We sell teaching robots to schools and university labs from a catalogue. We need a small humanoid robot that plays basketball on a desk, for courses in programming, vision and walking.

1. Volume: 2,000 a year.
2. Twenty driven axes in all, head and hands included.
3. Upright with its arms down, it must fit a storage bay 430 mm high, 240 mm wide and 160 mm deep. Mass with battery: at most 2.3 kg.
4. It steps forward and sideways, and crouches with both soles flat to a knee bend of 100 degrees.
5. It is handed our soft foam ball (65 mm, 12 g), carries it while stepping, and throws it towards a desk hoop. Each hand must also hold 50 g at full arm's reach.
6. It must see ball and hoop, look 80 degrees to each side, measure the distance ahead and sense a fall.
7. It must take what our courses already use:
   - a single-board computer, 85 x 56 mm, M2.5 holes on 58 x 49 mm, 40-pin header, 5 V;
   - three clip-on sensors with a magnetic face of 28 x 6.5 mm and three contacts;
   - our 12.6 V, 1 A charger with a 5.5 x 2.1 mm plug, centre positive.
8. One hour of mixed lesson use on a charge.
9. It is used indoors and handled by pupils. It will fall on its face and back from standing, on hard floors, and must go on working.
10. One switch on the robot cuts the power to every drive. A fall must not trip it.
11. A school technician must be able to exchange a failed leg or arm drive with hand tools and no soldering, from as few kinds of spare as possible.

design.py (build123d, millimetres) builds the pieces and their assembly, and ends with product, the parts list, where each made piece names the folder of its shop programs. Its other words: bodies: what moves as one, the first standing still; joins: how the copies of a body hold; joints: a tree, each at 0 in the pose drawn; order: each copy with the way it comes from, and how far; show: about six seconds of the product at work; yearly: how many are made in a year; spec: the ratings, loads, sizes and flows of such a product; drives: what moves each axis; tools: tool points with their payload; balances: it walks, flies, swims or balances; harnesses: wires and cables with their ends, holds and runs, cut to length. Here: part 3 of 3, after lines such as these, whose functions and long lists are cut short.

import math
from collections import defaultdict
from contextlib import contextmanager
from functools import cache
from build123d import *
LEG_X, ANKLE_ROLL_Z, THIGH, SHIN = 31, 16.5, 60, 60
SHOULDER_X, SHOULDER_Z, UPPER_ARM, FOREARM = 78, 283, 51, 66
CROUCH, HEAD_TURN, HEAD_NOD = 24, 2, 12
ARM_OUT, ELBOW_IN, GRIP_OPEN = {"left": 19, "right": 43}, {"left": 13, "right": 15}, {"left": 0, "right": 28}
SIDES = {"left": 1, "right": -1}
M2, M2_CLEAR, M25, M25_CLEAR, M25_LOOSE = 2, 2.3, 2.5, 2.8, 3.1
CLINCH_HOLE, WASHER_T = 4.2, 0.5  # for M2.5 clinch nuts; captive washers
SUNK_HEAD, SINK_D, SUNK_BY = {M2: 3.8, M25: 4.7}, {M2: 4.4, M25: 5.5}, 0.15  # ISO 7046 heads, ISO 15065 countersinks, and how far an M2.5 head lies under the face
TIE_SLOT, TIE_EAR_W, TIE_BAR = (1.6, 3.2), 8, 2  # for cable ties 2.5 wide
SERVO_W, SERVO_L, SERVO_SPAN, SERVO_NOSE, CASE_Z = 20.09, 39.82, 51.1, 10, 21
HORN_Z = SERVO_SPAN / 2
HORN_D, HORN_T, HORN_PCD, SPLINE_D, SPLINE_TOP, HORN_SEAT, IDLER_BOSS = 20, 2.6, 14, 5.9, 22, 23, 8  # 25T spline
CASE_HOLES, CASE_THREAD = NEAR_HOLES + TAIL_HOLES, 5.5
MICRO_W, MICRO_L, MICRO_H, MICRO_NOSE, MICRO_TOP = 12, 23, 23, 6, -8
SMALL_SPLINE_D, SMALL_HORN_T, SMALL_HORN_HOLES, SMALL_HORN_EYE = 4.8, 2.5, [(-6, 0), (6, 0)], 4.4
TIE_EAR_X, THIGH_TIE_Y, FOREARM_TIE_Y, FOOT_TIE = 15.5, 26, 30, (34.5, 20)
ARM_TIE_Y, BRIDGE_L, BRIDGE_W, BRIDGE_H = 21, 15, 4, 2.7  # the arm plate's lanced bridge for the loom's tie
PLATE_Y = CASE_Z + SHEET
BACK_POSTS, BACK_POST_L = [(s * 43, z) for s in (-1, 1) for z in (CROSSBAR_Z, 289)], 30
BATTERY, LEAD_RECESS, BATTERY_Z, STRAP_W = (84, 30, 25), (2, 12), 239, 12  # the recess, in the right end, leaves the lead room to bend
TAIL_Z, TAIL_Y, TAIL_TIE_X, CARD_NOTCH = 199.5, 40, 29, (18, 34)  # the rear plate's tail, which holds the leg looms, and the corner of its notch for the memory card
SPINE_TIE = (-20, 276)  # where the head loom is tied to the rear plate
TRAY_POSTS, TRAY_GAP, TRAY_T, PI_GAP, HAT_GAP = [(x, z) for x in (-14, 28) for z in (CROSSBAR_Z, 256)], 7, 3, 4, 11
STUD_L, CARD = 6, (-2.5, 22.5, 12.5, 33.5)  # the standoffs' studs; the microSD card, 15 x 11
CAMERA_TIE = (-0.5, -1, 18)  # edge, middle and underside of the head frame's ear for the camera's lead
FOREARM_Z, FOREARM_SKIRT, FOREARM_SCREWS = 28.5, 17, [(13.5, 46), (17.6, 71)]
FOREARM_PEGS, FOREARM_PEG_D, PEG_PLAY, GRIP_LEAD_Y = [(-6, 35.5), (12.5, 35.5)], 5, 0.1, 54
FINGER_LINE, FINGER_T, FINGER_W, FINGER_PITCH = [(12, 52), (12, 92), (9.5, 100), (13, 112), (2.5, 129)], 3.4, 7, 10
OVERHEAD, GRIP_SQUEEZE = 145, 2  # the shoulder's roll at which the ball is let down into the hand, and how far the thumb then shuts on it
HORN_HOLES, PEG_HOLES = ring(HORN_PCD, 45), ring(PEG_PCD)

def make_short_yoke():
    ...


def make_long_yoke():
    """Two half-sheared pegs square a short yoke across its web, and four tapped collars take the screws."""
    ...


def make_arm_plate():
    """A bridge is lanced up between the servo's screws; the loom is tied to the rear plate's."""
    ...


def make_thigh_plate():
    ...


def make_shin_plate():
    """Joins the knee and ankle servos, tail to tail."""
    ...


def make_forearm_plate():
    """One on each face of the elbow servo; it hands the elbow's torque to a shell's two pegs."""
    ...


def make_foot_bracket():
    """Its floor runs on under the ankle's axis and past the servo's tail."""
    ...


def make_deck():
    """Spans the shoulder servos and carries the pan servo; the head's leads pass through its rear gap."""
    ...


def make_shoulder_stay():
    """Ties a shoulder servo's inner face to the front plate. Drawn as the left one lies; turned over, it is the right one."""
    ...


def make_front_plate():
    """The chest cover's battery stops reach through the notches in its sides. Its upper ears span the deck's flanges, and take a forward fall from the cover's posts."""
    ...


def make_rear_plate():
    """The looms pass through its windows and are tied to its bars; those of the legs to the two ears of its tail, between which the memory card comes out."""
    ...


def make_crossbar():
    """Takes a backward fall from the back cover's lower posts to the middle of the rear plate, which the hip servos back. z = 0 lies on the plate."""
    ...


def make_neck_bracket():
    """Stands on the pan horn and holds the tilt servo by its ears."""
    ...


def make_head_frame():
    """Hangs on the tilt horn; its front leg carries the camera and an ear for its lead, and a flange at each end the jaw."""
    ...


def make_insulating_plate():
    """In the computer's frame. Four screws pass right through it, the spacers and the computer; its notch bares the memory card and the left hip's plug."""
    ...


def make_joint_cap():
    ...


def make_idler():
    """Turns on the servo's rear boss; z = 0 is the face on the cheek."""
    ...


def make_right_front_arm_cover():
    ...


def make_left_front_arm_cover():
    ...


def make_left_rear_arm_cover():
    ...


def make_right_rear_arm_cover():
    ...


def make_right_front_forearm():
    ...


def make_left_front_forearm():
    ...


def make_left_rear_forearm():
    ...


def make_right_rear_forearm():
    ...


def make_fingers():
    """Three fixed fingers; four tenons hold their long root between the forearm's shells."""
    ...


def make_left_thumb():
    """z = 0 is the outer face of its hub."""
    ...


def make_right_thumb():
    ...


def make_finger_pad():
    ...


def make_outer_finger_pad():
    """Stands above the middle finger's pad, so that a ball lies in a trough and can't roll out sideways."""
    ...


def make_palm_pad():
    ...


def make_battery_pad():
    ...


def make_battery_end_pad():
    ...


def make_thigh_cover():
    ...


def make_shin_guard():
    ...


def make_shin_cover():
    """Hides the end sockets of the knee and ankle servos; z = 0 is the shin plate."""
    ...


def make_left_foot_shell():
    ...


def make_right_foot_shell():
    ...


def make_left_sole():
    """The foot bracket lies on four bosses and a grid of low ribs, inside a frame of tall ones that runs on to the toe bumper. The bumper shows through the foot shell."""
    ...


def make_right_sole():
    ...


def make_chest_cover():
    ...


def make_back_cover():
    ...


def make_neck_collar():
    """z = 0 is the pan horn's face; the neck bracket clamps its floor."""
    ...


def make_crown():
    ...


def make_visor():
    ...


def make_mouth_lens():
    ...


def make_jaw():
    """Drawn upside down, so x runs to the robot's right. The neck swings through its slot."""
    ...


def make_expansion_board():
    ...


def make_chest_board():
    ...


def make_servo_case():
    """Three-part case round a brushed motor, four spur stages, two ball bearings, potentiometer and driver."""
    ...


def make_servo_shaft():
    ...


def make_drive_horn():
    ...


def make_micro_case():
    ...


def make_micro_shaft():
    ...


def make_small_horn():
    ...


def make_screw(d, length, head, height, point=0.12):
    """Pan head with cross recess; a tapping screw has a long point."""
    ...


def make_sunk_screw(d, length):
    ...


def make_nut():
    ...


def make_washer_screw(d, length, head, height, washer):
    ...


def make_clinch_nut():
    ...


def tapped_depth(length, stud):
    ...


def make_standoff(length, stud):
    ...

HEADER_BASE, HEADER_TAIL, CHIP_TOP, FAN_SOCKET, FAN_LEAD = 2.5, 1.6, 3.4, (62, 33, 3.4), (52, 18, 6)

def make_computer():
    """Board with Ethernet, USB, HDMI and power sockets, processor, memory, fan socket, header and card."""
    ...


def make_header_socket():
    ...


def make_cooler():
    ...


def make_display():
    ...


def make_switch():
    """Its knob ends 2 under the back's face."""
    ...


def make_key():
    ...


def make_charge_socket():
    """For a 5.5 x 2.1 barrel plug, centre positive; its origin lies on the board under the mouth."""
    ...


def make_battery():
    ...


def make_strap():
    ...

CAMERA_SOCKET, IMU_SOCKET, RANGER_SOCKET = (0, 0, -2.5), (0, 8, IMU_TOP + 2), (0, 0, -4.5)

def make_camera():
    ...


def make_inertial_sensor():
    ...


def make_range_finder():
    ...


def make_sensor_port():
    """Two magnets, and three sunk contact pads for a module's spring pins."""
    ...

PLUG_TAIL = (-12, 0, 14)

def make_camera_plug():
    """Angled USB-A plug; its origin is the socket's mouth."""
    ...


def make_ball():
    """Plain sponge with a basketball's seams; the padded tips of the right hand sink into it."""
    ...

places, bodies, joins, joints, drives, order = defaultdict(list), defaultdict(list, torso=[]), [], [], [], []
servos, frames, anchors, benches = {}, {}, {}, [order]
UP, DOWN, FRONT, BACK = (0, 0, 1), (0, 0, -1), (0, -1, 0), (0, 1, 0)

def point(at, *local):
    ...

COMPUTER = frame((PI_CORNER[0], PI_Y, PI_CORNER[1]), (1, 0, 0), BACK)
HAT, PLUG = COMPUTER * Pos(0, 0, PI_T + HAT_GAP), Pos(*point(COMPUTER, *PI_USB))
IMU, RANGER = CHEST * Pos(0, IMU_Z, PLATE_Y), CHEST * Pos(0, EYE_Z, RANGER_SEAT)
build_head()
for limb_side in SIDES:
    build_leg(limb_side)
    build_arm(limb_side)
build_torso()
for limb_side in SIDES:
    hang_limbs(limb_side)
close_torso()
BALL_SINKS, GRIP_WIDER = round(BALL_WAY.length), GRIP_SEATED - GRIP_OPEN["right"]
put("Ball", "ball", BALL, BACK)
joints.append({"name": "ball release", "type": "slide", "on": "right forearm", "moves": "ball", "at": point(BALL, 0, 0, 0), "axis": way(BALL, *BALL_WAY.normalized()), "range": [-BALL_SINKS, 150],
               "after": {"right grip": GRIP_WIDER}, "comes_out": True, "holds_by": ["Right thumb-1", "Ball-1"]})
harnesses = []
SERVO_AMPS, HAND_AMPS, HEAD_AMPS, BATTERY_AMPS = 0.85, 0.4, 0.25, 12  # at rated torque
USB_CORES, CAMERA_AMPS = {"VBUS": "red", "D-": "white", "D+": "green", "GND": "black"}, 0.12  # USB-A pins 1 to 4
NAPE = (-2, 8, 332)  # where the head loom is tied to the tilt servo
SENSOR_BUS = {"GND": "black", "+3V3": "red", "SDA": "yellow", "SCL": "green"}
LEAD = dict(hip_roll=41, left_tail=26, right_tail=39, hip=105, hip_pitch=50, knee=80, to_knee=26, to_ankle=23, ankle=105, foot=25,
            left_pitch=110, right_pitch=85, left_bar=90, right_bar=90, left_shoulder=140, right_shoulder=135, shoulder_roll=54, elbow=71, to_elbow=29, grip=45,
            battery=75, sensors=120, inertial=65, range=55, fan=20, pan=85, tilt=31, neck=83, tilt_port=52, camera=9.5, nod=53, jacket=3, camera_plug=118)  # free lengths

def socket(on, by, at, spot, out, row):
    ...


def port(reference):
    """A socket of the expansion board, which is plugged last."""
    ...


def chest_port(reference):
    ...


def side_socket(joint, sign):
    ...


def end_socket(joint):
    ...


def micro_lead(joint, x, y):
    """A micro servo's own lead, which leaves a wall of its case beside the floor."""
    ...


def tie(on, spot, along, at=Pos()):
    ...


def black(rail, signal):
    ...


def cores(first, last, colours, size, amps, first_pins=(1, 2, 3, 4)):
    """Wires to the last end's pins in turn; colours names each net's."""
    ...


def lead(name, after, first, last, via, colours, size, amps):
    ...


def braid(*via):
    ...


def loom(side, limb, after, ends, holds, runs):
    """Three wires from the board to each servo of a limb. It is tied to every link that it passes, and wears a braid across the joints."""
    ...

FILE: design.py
def wire_leg(side, count):
    s, thigh, shin, hung = SIDES[side], frames[f"{side} thigh"], frames[f"{side} shin"], {"after": f"@{side} hip"}
    bare_foot, bar = {"after": f"@{side} foot bracket"}, TIE_EAR_X - TIE_BAR / 2
    to_hip = [[21, 46, 204], [21, 35, 206], [13, 29, 213]] if s > 0 else [[-7, 44, 205], [-10, 30, 212]]  # beside the memory card's way
    ends = {"hip": end_socket(f"{side} hip roll") | hung, "pitch": side_socket(f"{side} hip pitch", s), "knee": side_socket(f"{side} knee", s),
            "ankle": side_socket(f"{side} ankle pitch", -s), "roll": end_socket(f"{side} ankle roll") | bare_foot}
    holds = {"tail": tie("Rear plate-1", (s * TAIL_TIE_X, TAIL_Y - TIE_BAR / 2, TAIL_Z - 2.8), (s, 0, 0)) | hung,
             "thigh": tie(anchors[f"{side} thigh"], (s * bar, THIGH_TIE_Y, CASE_Z - 2.8), BACK, thigh),
             "shin": tie(anchors[f"{side} shin"], (s * bar, SHIN / 2, 2.5 - CASE_Z), BACK, shin),
             "foot": tie(anchors[f"{side} foot"], (s * (LEG_X + FOOT_TIE[0] - TIE_BAR / 2), PLATE_Y + 1.6, FOOT_TIE[1]), DOWN) | bare_foot}
    loom(side, "leg", f"Thigh cover-{count}", ends, holds, [
        braid("board", LEAD["hip_roll"], *to_hip, "hip"),
        braid("board", LEAD[f"{side}_tail"], "tail", LEAD["hip"], [s * 44, 40, 182], [s * 26, 34, 168], "thigh",
              LEAD["knee"], point(thigh, s * 20, 48, 8), point(shin, s * 20, 8, -10), "shin", LEAD["ankle"], [s * 50, 22, 66], [s * 56, 36, 48], "foot"),
        ["thigh", LEAD["hip_pitch"], point(thigh, s * 17, 33, 8), point(thigh, s * 20, 22, -8), "pitch"],
        ["shin", LEAD["to_knee"], point(shin, s * 21, 23, -18), "knee"],
        ["shin", LEAD["to_ankle"], point(shin, s * 21, SHIN - 23, -18), "ankle"],
        ["foot", LEAD["foot"], [s * 60, 27, 11], "roll"]])


def wire_arm(side):
    s, arm, forearm, hung = SIDES[side], frames[f"{side} upper arm"], frames[f"{side} forearm"], {"after": f"@{side} arm"}
    to_pitch, to_bar = ([[-38, 40, 258], [-26, 26, 266], [10, 25, 266]], [[-38, 40, 248], [-24, 26, 245], [0, 21, 247]]) if s > 0 else \
                       ([[-38, 45, 222], [-34, 30, 240], [-24, 27, 264]], [[-37, 40, 226], [-20, 25, 238], [-7, 18, 243]])
    ends = {"pitch": side_socket(f"{side} shoulder pitch", -s) | hung, "roll": side_socket(f"{side} shoulder roll", s), "elbow": end_socket(f"{side} elbow"),
            "grip": micro_lead(f"{side} grip", -s * MICRO_W / 2, FOREARM - GRIP_LEAD_Y)}
    holds = {"bar": tie("Rear plate-1", (s * 21, CASE_Z - 1, 248.7), (s, 0, 0)) | hung,
             "arm": tie(anchors[f"{side} upper arm"], (0, ARM_TIE_Y + 3.5, -PLATE_Y - BRIDGE_H - 2.6), BACK, arm),
             "forearm": tie(anchors[f"{side} forearm"], (0, FOREARM_TIE_Y, -FOREARM_Z - 1.5), BACK, forearm)}
    loom(side, "arm", f"{side.title()} rear arm cover-1", ends, holds, [
        ["board", LEAD[f"{side}_pitch"], *to_pitch, "pitch"],
        braid("board", LEAD[f"{side}_bar"], *to_bar, "bar", LEAD[f"{side}_shoulder"], [s * 50, 13, 250], [s * 62, 17, 248], [s * 64, 42, 262], point(arm, 0, 8, -42), "arm",
              LEAD["elbow"], point(arm, 0, UPPER_ARM, -44), "forearm"),
        ["arm", LEAD["shoulder_roll"], point(arm, s * 7, 39, -33), point(arm, s * 17, 32, -25), point(arm, s * 18, 22, -16), "roll"],
        ["forearm", LEAD["to_elbow"], "elbow"],
        ["forearm", LEAD["grip"], point(forearm, s * 6, 46, -31), point(forearm, s * 14, GRIP_LEAD_Y, -27), "grip"]])


def wire_torso():
    lead("Battery lead", "Battery-1", port("J1"), socket("Battery-1", "lead", Pos(), (LEAD_RECESS[0] - BATTERY[0] / 2, 5, BATTERY_Z), (-1, 0, 0), UP),
         [LEAD["battery"], [-50, 16, 240], [-49, 42, 239]], {"GND": "black", "VBAT": "red"}, "AWG16", BATTERY_AMPS)
    lead("Sensor lead", "Battery strap-1", port("J7"), chest_port("J1"), [LEAD["sensors"], [-14, 54, 286], [-26, 42, 284], [-22, 26, 270], [-4, 22, 267], [0, 0, 259], [0, -20, 258.5]], SENSOR_BUS, "AWG28", 0.14)
    lead("Inertial sensor lead", "Battery strap-1", chest_port("J2"), socket("Inertial sensor-1", "JST SH 4", IMU, IMU_SOCKET, BACK, (1, 0, 0)),
         [LEAD["inertial"], [-32, -30, 264], [-24, -27, 282], [-7, -27, 286]], SENSOR_BUS, "AWG30", 0.01)
    lead("Range finder lead", "Range finder-1", chest_port("J3"), socket("Range finder-1", "JST SH 3", RANGER, RANGER_SOCKET, DOWN, (1, 0, 0)),
         [LEAD["range"], [30, -32, 272], [12, -27, 290]], {"GND": "black", "+3V3": "red", "RANGE": "yellow"}, "AWG30", 0.03)
    lead("Fan lead", "Cooler-1", socket("Computer-1", "JST SH 4", COMPUTER, FAN_SOCKET, (-1, 0, 0), BACK), socket("Cooler-1", "lead", COMPUTER, FAN_LEAD, (1, 0, 0), BACK),
         [LEAD["fan"]], {"+5V": "red", "PWM": "blue", "GND": "black", "TACH": "yellow"}, "AWG30", 0.08)
    lead("Pan lead", "@rear plate", micro_lead("head pan", 0, -MICRO_NOSE), port("J8"), [LEAD["pan"], [-8, 22, 271], [-32, 28, 268], [-47, 43, 264]], black("VHEAD", "PAN"), "AWG28", HEAD_AMPS)


def wire_head():
    """The camera's lead is tied to the head frame, the neck and the torso, so that each stretch crosses one axis and none pulls on a plug.
    Its jacket ends above the neck's tie: the fine cores, twisted, with D+ and D- as a pair, take the tilt."""
    neck, head, (edge, middle, under) = frames["neck"], frames["head"], CAMERA_TIE
    usb = {"on": "Computer-1", "drawn": "Camera plug-1", "by": "USB-A", "at": point(PLUG, *PLUG_TAIL), "out": [-1, 0, 0], "after": "Camera plug-1"}
    jacket = {"by": "strip", "body": "neck", "at": point(neck * Pos(NAPE), 0, 0, LEAD["jacket"]), "along": list(UP)}
    fine = cores("camera", "jacket", USB_CORES, "AWG32", CAMERA_AMPS)
    harnesses.append({
        "name": "Head loom", "after": "Camera-1",
        "ends": {"camera": socket("Camera-1", "JST SH 4", frames["camera"], CAMERA_SOCKET, DOWN, (1, 0, 0)), "jacket": jacket, "usb": usb,
                 "servo": micro_lead("head tilt", 0, -MICRO_NOSE), "port": port("J9")},
        "holds": {"brow": tie("Head frame-1", (edge + TIE_BAR / 2, middle, under - 1.1), BACK, head), "nape": tie(servos["head tilt"][0], NAPE, DOWN, neck),
                  "spine": tie("Rear plate-1", (SPINE_TIE[0], PLATE_Y + 2, SPINE_TIE[1]), (-1, 0, 0)) | {"after": "@rear plate"}},
        "runs": [{"via": ["camera", LEAD["camera"], "brow", LEAD["nod"], point(neck, 1, 12, 357), point(neck, 1, 14, 344), "jacket"], "cover": "twisted"},
                 ["jacket", LEAD["jacket"], "nape"],
                 ["servo", LEAD["tilt"], point(neck, -7, 5, 351), point(neck, -6, 8, 339), "nape"],
                 braid("nape", LEAD["neck"], [-3, 18, 302], [-4, 26, 283], "spine"),
                 ["spine", LEAD["tilt_port"], [-36, 30, 275], [-47, 43, 273], "port"],
                 ["spine", LEAD["camera_plug"], [-42, 33, 280], [-52, 38, 296], [-45, 41, 313], [-10, 42, 313], "usb"]],
        "wires": cores("servo", "port", black("VHEAD", "TILT"), "AWG28", HEAD_AMPS) + fine,
        "cables": [{"kind": "black screened USB robot cable", "d": 1.6, "from": "jacket", "to": "usb",
                    "cores": [[net, str(pin), str(pin), USB_CORES[net], amps] for pin, (net, *_, amps) in enumerate(fine, 1)]}]})  # its screen is earthed in the USB plug


for limb_count, limb_side in enumerate(SIDES, 1):
    wire_leg(limb_side, limb_count)
    wire_arm(limb_side)
wire_torso()
wire_head()


# ================================================================ List of pieces
WHITE, BLACK, ALUMINIUM = "#eef1f4 plastic", "#17181a plastic", "aluminium 5052-H32"


def made(material, finish, *names):
    return {name: {"folder": name.lower().replace(" ", "_"), "material": material, "finish": finish} for name in names}


def unit(name, finish, material, grams, **more):
    return {"bought": name, "finish": finish, "material": material, "grams": grams, **more}


def threads(spots, d, z0, z1, male=False):
    return [{"male": male, "d": d, "pitch": {2: 0.4, 2.5: 0.45, 3: 0.5}[d], "from": [x, y, z0], "to": [x, y, z1]} for x, y in spots]


def standoff(length, stud, grams):
    male = threads([(0, 0)], M25, 0, -stud, True) if stud else []
    return unit(f"hexagon standoff M2.5 x {length}, {'male-female' if stud else 'tapped through'}", "brass", "brass", grams,
                threads=male + threads([(0, 0)], M25, length, length - tapped_depth(length, stud)))


def sunk_screw(d, length, grams):
    return unit(f"countersunk screw M{d} x {length}, ISO 7046", "zinc steel", "steel", grams, threads=threads([(0, 0)], d, round((d - SINK_D[d]) / 2, 1), -length, True))


BUS_SERVO = "serial bus servo 11.1 V 17 kgf cm, metal gears, potentiometer, three sockets (LX-824HV type)"
HEAD_SERVO, HAND_SERVO = "micro servo 5 V 1.6 kgf cm with stall protection (LFD-01M type)", "micro servo 5 V 3.1 kgf cm, metal gears, pulse input, with its lead (MG92B type)"
handed = [f"{side.title()} {name}" for side in SIDES for name in ("front arm cover", "rear arm cover", "front forearm", "rear forearm", "thumb", "foot shell")]
pieces = {
    **made(ALUMINIUM, "aluminium", "Short yoke", "Long yoke", "Thigh plate", "Shin plate", "Neck bracket", "Head frame"),
    **made(ALUMINIUM, "black anodised aluminium", "Arm plate", "Forearm plate", "Foot bracket", "Deck", "Shoulder stay", "Front plate", "Rear plate"),
    **made("ABS", WHITE, "Chest cover", "Back cover", "Crown", "Jaw", "Neck collar", "Joint cap", "Fingers", "Thigh cover", "Shin cover", *handed),
    **made("ABS", BLACK, "Shin guard", "Left sole", "Right sole"),
    **made("PC", "#0e0f12 plastic", "Visor"),  # smoke-tinted; the camera looks through it
    **made("PC", "#12405c plastic", "Mouth lens"),
    **made("acetal (POM)", BLACK, "Idler"),
    **made("rubber", "black rubber", "Finger pad", "Outer finger pad", "Palm pad", "Battery pad", "Battery end pad"),
    **made("aluminium 6061-T6", "aluminium", "Crossbar"),
    **made("PC-ABS", BLACK, "Insulating plate"),
    **made("FR4", "green plastic", "Expansion board", "Chest board"),
    "Servo case": unit(BUS_SERVO, BLACK, "PA6-GF30", 51, threads=[t for s in (-1, 1) for t in threads(CASE_HOLES, M2, s * CASE_Z, s * (CASE_Z - CASE_THREAD))]),
    "Servo shaft": unit(BUS_SERVO, "brass", "brass", 3, threads=threads([(0, 0)], 3, SPLINE_TOP, SPLINE_TOP - 6)),
    "Drive horn": unit("round horn 25T, 20 mm, four M2 holes", "black anodised aluminium", "aluminium", 2.2, threads=threads(HORN_HOLES, M2, HORN_Z, HORN_Z - HORN_T)),
    "Head servo case": unit(HEAD_SERVO, BLACK, "PA6-GF30", 13),
    "Head servo shaft": unit(HEAD_SERVO, "brass", "brass", 1, threads=threads([(0, 0)], M2, -1, -6)),
    "Hand servo case": unit(HAND_SERVO, BLACK, "PA6-GF30", 15),
    "Hand servo shaft": unit(HAND_SERVO, "brass", "brass", 1, threads=threads([(0, 0)], M2, -1, -6)),
    "Small horn": unit("two-arm horn 20T, two M2 holes", "aluminium", "aluminium", 0.7, threads=threads(SMALL_HORN_HOLES, M2, 0, -SMALL_HORN_T)),
    "Computer": unit("Raspberry Pi 5 single-board computer, 4 GB, with memory card, 5 V 5 W", "green plastic", "FR4", 46),
    "Cooler": unit("heat sink with fan 5 V 0.4 W and adhesive thermal pad", "aluminium", "aluminium", 12),
    "Header socket": unit("pin socket 2 x 20, 2.54 pitch", BLACK, "PBT-GF30", 3),
    "Voltage display": unit("voltmeter module 0.28 inch, 4.5 to 30 V", "#3a1010 plastic", "PC", 3),
    "Power switch": unit("slide switch SPDT 30 V 0.5 A, knob 3 mm (SS-12D00 type)", BLACK, "PA6", 1),
    "Push key": unit("tactile switch 6 x 6 x 7, 12 V 50 mA", BLACK, "PA6", 0.3),
    "Battery": unit("lithium polymer battery 3S 11.1 V 2100 mAh 10C with protection, balancer and thermistor", "#1d2027 plastic", "PVC", 142),
    "Battery strap": unit("hook-and-loop strap 12 x 150", "black fabric", "fabric", 1, flexible=True),
    "Camera": unit("USB camera module 640 x 480 with M12 lens and status lamp, 5 V 0.6 W", BLACK, "FR4", 5),
    "Camera plug": unit("angled USB-A plug", BLACK, "PVC", 6),
    "Inertial sensor": unit("six-axis inertial sensor module MPU-6050, 3.3 V", "blue plastic", "FR4", 2),
    "Range finder": unit("infrared range sensor module, 3.3 V", BLACK, "ABS", 3.5),
    "Sensor port": unit("magnetic connector, female half, three contact pads", BLACK, "PA6", 2.5),

    "Charge socket": unit("DC barrel jack 5.5 x 2.1, right-angle, through-hole, 24 V 5 A (PJ-102AH type)", BLACK, "PBT-GF30", 1.5),
    "Short standoff": standoff(TRAY_GAP, STUD_L, 1.1),
    "Board standoff": standoff(HAT_GAP, 0, 1.2),
    "Cover standoff": standoff(BACK_POST_L, STUD_L, 4.4),
    "Spacer": standoff(PI_GAP, 0, 0.4),
    "Ball": unit("soft foam ball 65 mm", "#d9701e foam", "foam", 12, prop=True),
    **{f"Screw {size}": {"bought": f"ISO7045 {size}"} for size in ("M2x4", "M2x6", "M2x8", "M2.5x5", "M2.5x6", "M3x6")},
    **{f"Tapping screw {size}": {"bought": f"TAPPING {size}"} for size in ("2.2x6.5", "2.2x9.5", "2.9x9.5")},
    "Idler screw": unit("thread-forming screw for plastics 2 x 6 with captive spring washer", "zinc steel", "steel", 0.25,
                        threads=[{"male": True, "d": M2, "pitch": -0.63, "from": [0, 0, 0], "to": [0, 0, -5.5]}]),
    "Tray screw": unit("pan head screw M2.5 x 8 with captive plain washer", "zinc steel", "steel", 0.6, threads=threads([(0, 0)], M25, 0, WASHER_T - 8, True)),
    "Sunk screw M2.5x8": sunk_screw(M25, 8, 0.35),
    "Sunk screw M2.5x12": sunk_screw(M25, 12, 0.47),
    "Sunk screw M2x4": sunk_screw(M2, 4, 0.12),
    "Clinch nut": {"bought": "CLINCH M2.5"},
    "Nut M2": {"bought": "ISO4032 M2"},
}


def squat(degrees):
    """Bends both legs and keeps the torso upright over the feet."""
    return {f"{side} {joint}": degrees * times for side in SIDES for joint, times in (("hip pitch", 1), ("knee", 2), ("ankle pitch", 1))}


def stride(*outward):
    """Rolls the left and the right leg, and keeps both soles level."""
    return {f"{side} {joint} roll": degrees * times for side, degrees in zip(SIDES, outward) for joint, times in (("hip", 1), ("ankle", -1))}


def copies(name, piece):
    return [place * piece for place in places[name]]


if __name__ == "__main__":
    assembly = Compound(children=[
        *copies("Deck", make_deck()),  # Deck
        *copies("Front plate", make_front_plate()),  # Front plate
        *copies("Rear plate", make_rear_plate()),  # Rear plate
        *copies("Crossbar", make_crossbar()),  # Crossbar
        *copies("Shoulder stay", make_shoulder_stay()),  # Shoulder stay
        *copies("Short yoke", make_short_yoke()),  # Short yoke
        *copies("Long yoke", make_long_yoke()),  # Long yoke
        *copies("Arm plate", make_arm_plate()),  # Arm plate
        *copies("Forearm plate", make_forearm_plate()),  # Forearm plate
        *copies("Thigh plate", make_thigh_plate()),  # Thigh plate
        *copies("Shin plate", make_shin_plate()),  # Shin plate
        *copies("Foot bracket", make_foot_bracket()),  # Foot bracket
        *copies("Neck bracket", make_neck_bracket()),  # Neck bracket
        *copies("Head frame", make_head_frame()),  # Head frame
        *copies("Insulating plate", make_insulating_plate()),  # Insulating plate
        *copies("Chest cover", make_chest_cover()),  # Chest cover
        *copies("Back cover", make_back_cover()),  # Back cover
        *copies("Crown", make_crown()),  # Crown
        *copies("Visor", make_visor()),  # Visor
        *copies("Mouth lens", make_mouth_lens()),  # Mouth lens
        *copies("Jaw", make_jaw()),  # Jaw
        *copies("Neck collar", make_neck_collar()),  # Neck collar
        *copies("Joint cap", make_joint_cap()),  # Joint cap
        *copies("Idler", make_idler()),  # Idler
        *copies("Fingers", make_fingers()),  # Fingers
        *copies("Finger pad", make_finger_pad()),  # Finger pad
        *copies("Outer finger pad", make_outer_finger_pad()),  # Outer finger pad
        *copies("Palm pad", make_palm_pad()),  # Palm pad
        *copies("Battery pad", make_battery_pad()),  # Battery pad
        *copies("Battery end pad", make_battery_end_pad()),  # Battery end pad
        *copies("Thigh cover", make_thigh_cover()),  # Thigh cover
        *copies("Shin guard", make_shin_guard()),  # Shin guard
        *copies("Shin cover", make_shin_cover()),  # Shin cover
        *copies("Left front arm cover", make_left_front_arm_cover()),  # Left front arm cover
        *copies("Left rear arm cover", make_left_rear_arm_cover()),  # Left rear arm cover
        *copies("Left front forearm", make_left_front_forearm()),  # Left front forearm
        *copies("Left rear forearm", make_left_rear_forearm()),  # Left rear forearm
        *copies("Left thumb", make_left_thumb()),  # Left thumb
        *copies("Left foot shell", make_left_foot_shell()),  # Left foot shell
        *copies("Left sole", make_left_sole()),  # Left sole
        *copies("Right front arm cover", make_right_front_arm_cover()),  # Right front arm cover
        *copies("Right rear arm cover", make_right_rear_arm_cover()),  # Right rear arm cover
        *copies("Right front forearm", make_right_front_forearm()),  # Right front forearm
        *copies("Right rear forearm", make_right_rear_forearm()),  # Right rear forearm
        *copies("Right thumb", make_right_thumb()),  # Right thumb
        *copies("Right foot shell", make_right_foot_shell()),  # Right foot shell
        *copies("Right sole", make_right_sole()),  # Right sole
        *copies("Expansion board", make_expansion_board()),  # Expansion board
        *copies("Chest board", make_chest_board()),  # Chest board
        *copies("Servo case", make_servo_case()),  # Servo case
        *copies("Servo shaft", make_servo_shaft()),  # Servo shaft
        *copies("Drive horn", make_drive_horn()),  # Drive horn
        *copies("Head servo case", make_micro_case()),  # Head servo case
        *copies("Hand servo case", make_micro_case()),  # Hand servo case
        *copies("Small horn", make_small_horn()),  # Small horn
        *copies("Computer", make_computer()),  # Computer
        *copies("Cooler", make_cooler()),  # Cooler
        *copies("Header socket", make_header_socket()),  # Header socket
        *copies("Battery", make_battery()),  # Battery
        *copies("Camera", make_camera()),  # Camera
        *copies("Camera plug", make_camera_plug()),  # Camera plug
        *copies("Inertial sensor", make_inertial_sensor()),  # Inertial sensor
        *copies("Range finder", make_range_finder()),  # Range finder
        *copies("Sensor port", make_sensor_port()),  # Sensor port
        *copies("Spacer", make_standoff(PI_GAP, 0)),  # Spacer
        *copies("Ball", make_ball()),  # Ball
        *copies("Head servo shaft", make_micro_shaft()),  # Head servo shaft
        *copies("Hand servo shaft", make_micro_shaft()),  # Hand servo shaft
        *copies("Voltage display", make_display()),  # Voltage display
        *copies("Power switch", make_switch()),  # Power switch
        *copies("Charge socket", make_charge_socket()),  # Charge socket
        *copies("Push key", make_key()),  # Push key
        *copies("Battery strap", make_strap()),  # Battery strap
        *copies("Short standoff", make_standoff(TRAY_GAP, STUD_L)),  # Short standoff
        *copies("Board standoff", make_standoff(HAT_GAP, 0)),  # Board standoff
        *copies("Cover standoff", make_standoff(BACK_POST_L, STUD_L)),  # Cover standoff
        *copies("Screw M2x4", make_screw(2, 4, 4, 1.6)),  # Screw M2x4
        *copies("Screw M2x6", make_screw(2, 6, 4, 1.6)),  # Screw M2x6
        *copies("Screw M2x8", make_screw(2, 8, 4, 1.6)),  # Screw M2x8
        *copies("Screw M2.5x5", make_screw(2.5, 5, 5, 2.1)),  # Screw M2.5x5
        *copies("Screw M2.5x6", make_screw(2.5, 6, 5, 2.1)),  # Screw M2.5x6
        *copies("Screw M3x6", make_screw(3, 6, 5.6, 2.4)),  # Screw M3x6
        *copies("Idler screw", make_washer_screw(M2, 6, 3.5, 1.3, 4.4)),  # Idler screw
        *copies("Tapping screw 2.2x6.5", make_screw(2.2, 6.5, 4.2, 1.83, 0.8)),  # Tapping screw 2.2x6.5
        *copies("Tapping screw 2.2x9.5", make_screw(2.2, 9.5, 4.2, 1.83, 0.8)),  # Tapping screw 2.2x9.5
        *copies("Tapping screw 2.9x9.5", make_screw(2.9, 9.5, 5.5, 2.41, 0.8)),  # Tapping screw 2.9x9.5
        *copies("Tray screw", make_washer_screw(M25, 8, 5, 2.1, 6)),  # Tray screw
        *copies("Sunk screw M2.5x8", make_sunk_screw(M25, 8)),  # Sunk screw M2.5x8
        *copies("Sunk screw M2.5x12", make_sunk_screw(M25, 12)),  # Sunk screw M2.5x12
        *copies("Sunk screw M2x4", make_sunk_screw(M2, 4)),  # Sunk screw M2x4
        *copies("Clinch nut", make_clinch_nut()),  # Clinch nut
        *copies("Nut M2", make_nut()),  # Nut M2
    ])

product = {
    "name": "Ball-playing humanoid robot",
    "yearly": 2000,
    "pieces": pieces,
    "bodies": bodies,
    "joins": joins,
    "joints": joints,
    "drives": drives,
    "tools": [{"on": f"Fingers-{k}", "at": point(frames[f"{side} forearm"], 0, FINGER_LINE[-1][1], 0), "payload_kg": 0.05} for k, side in enumerate(SIDES, 1)],  # payload
    "balances": True,
    "order": order,
    "harnesses": harnesses,
    "show": [
        {"move": {"head pan": 55, "head tilt": -25, "right shoulder roll": OVERHEAD - ARM_OUT["right"], "right elbow": OVERHEAD - 180 - ELBOW_IN["right"],
                  "left shoulder roll": 125, "left elbow": -45, "left grip": 60}, "seconds": 1.8},
        {"move": {"right grip": GRIP_WIDER, "ball release": -BALL_SINKS, "left elbow": 0}, "seconds": 0.5},
        {"move": {"right grip": GRIP_WIDER - GRIP_SQUEEZE, "left elbow": -20}, "seconds": 0.2},
        {"move": {**stride(7, -7), "left shoulder roll": 90, "left elbow": 0}, "seconds": 0.4},
        {"move": {**stride(15, -7), "left hip pitch": 14, "left knee": 28, "left ankle pitch": 14, "left shoulder roll": 60}, "seconds": 0.3},
        {"move": {**stride(-7, 15), **squat(0), "head pan": -HEAD_TURN, "left shoulder roll": 30, "left grip": 0}, "seconds": 0.4},
        {"move": {**squat(18), **stride(0, 0), "right shoulder pitch": -45, "right shoulder roll": -17, "right elbow": -10, "left shoulder pitch": 35, "left elbow": 40}, "seconds": 1.9},
        {"move": {**squat(4), "right shoulder pitch": 50, "left shoulder pitch": -15, "head tilt": -35}, "seconds": 0.4, "steady": True},
        {"move": {**squat(0), "right shoulder pitch": 60, "right elbow": -1, "right grip": GRIP_WIDER + 8, "ball release": 5}, "seconds": 0.1, "steady": True},
        {"move": {"right shoulder pitch": 45, "right elbow": 11, "ball release": 150}, "seconds": 0.12, "steady": True},
    ],
    "spec": {"size": [None, None, 373], "grams": 1800, "volts": 11.1, "watts": 22, "run_hours": 1},
}
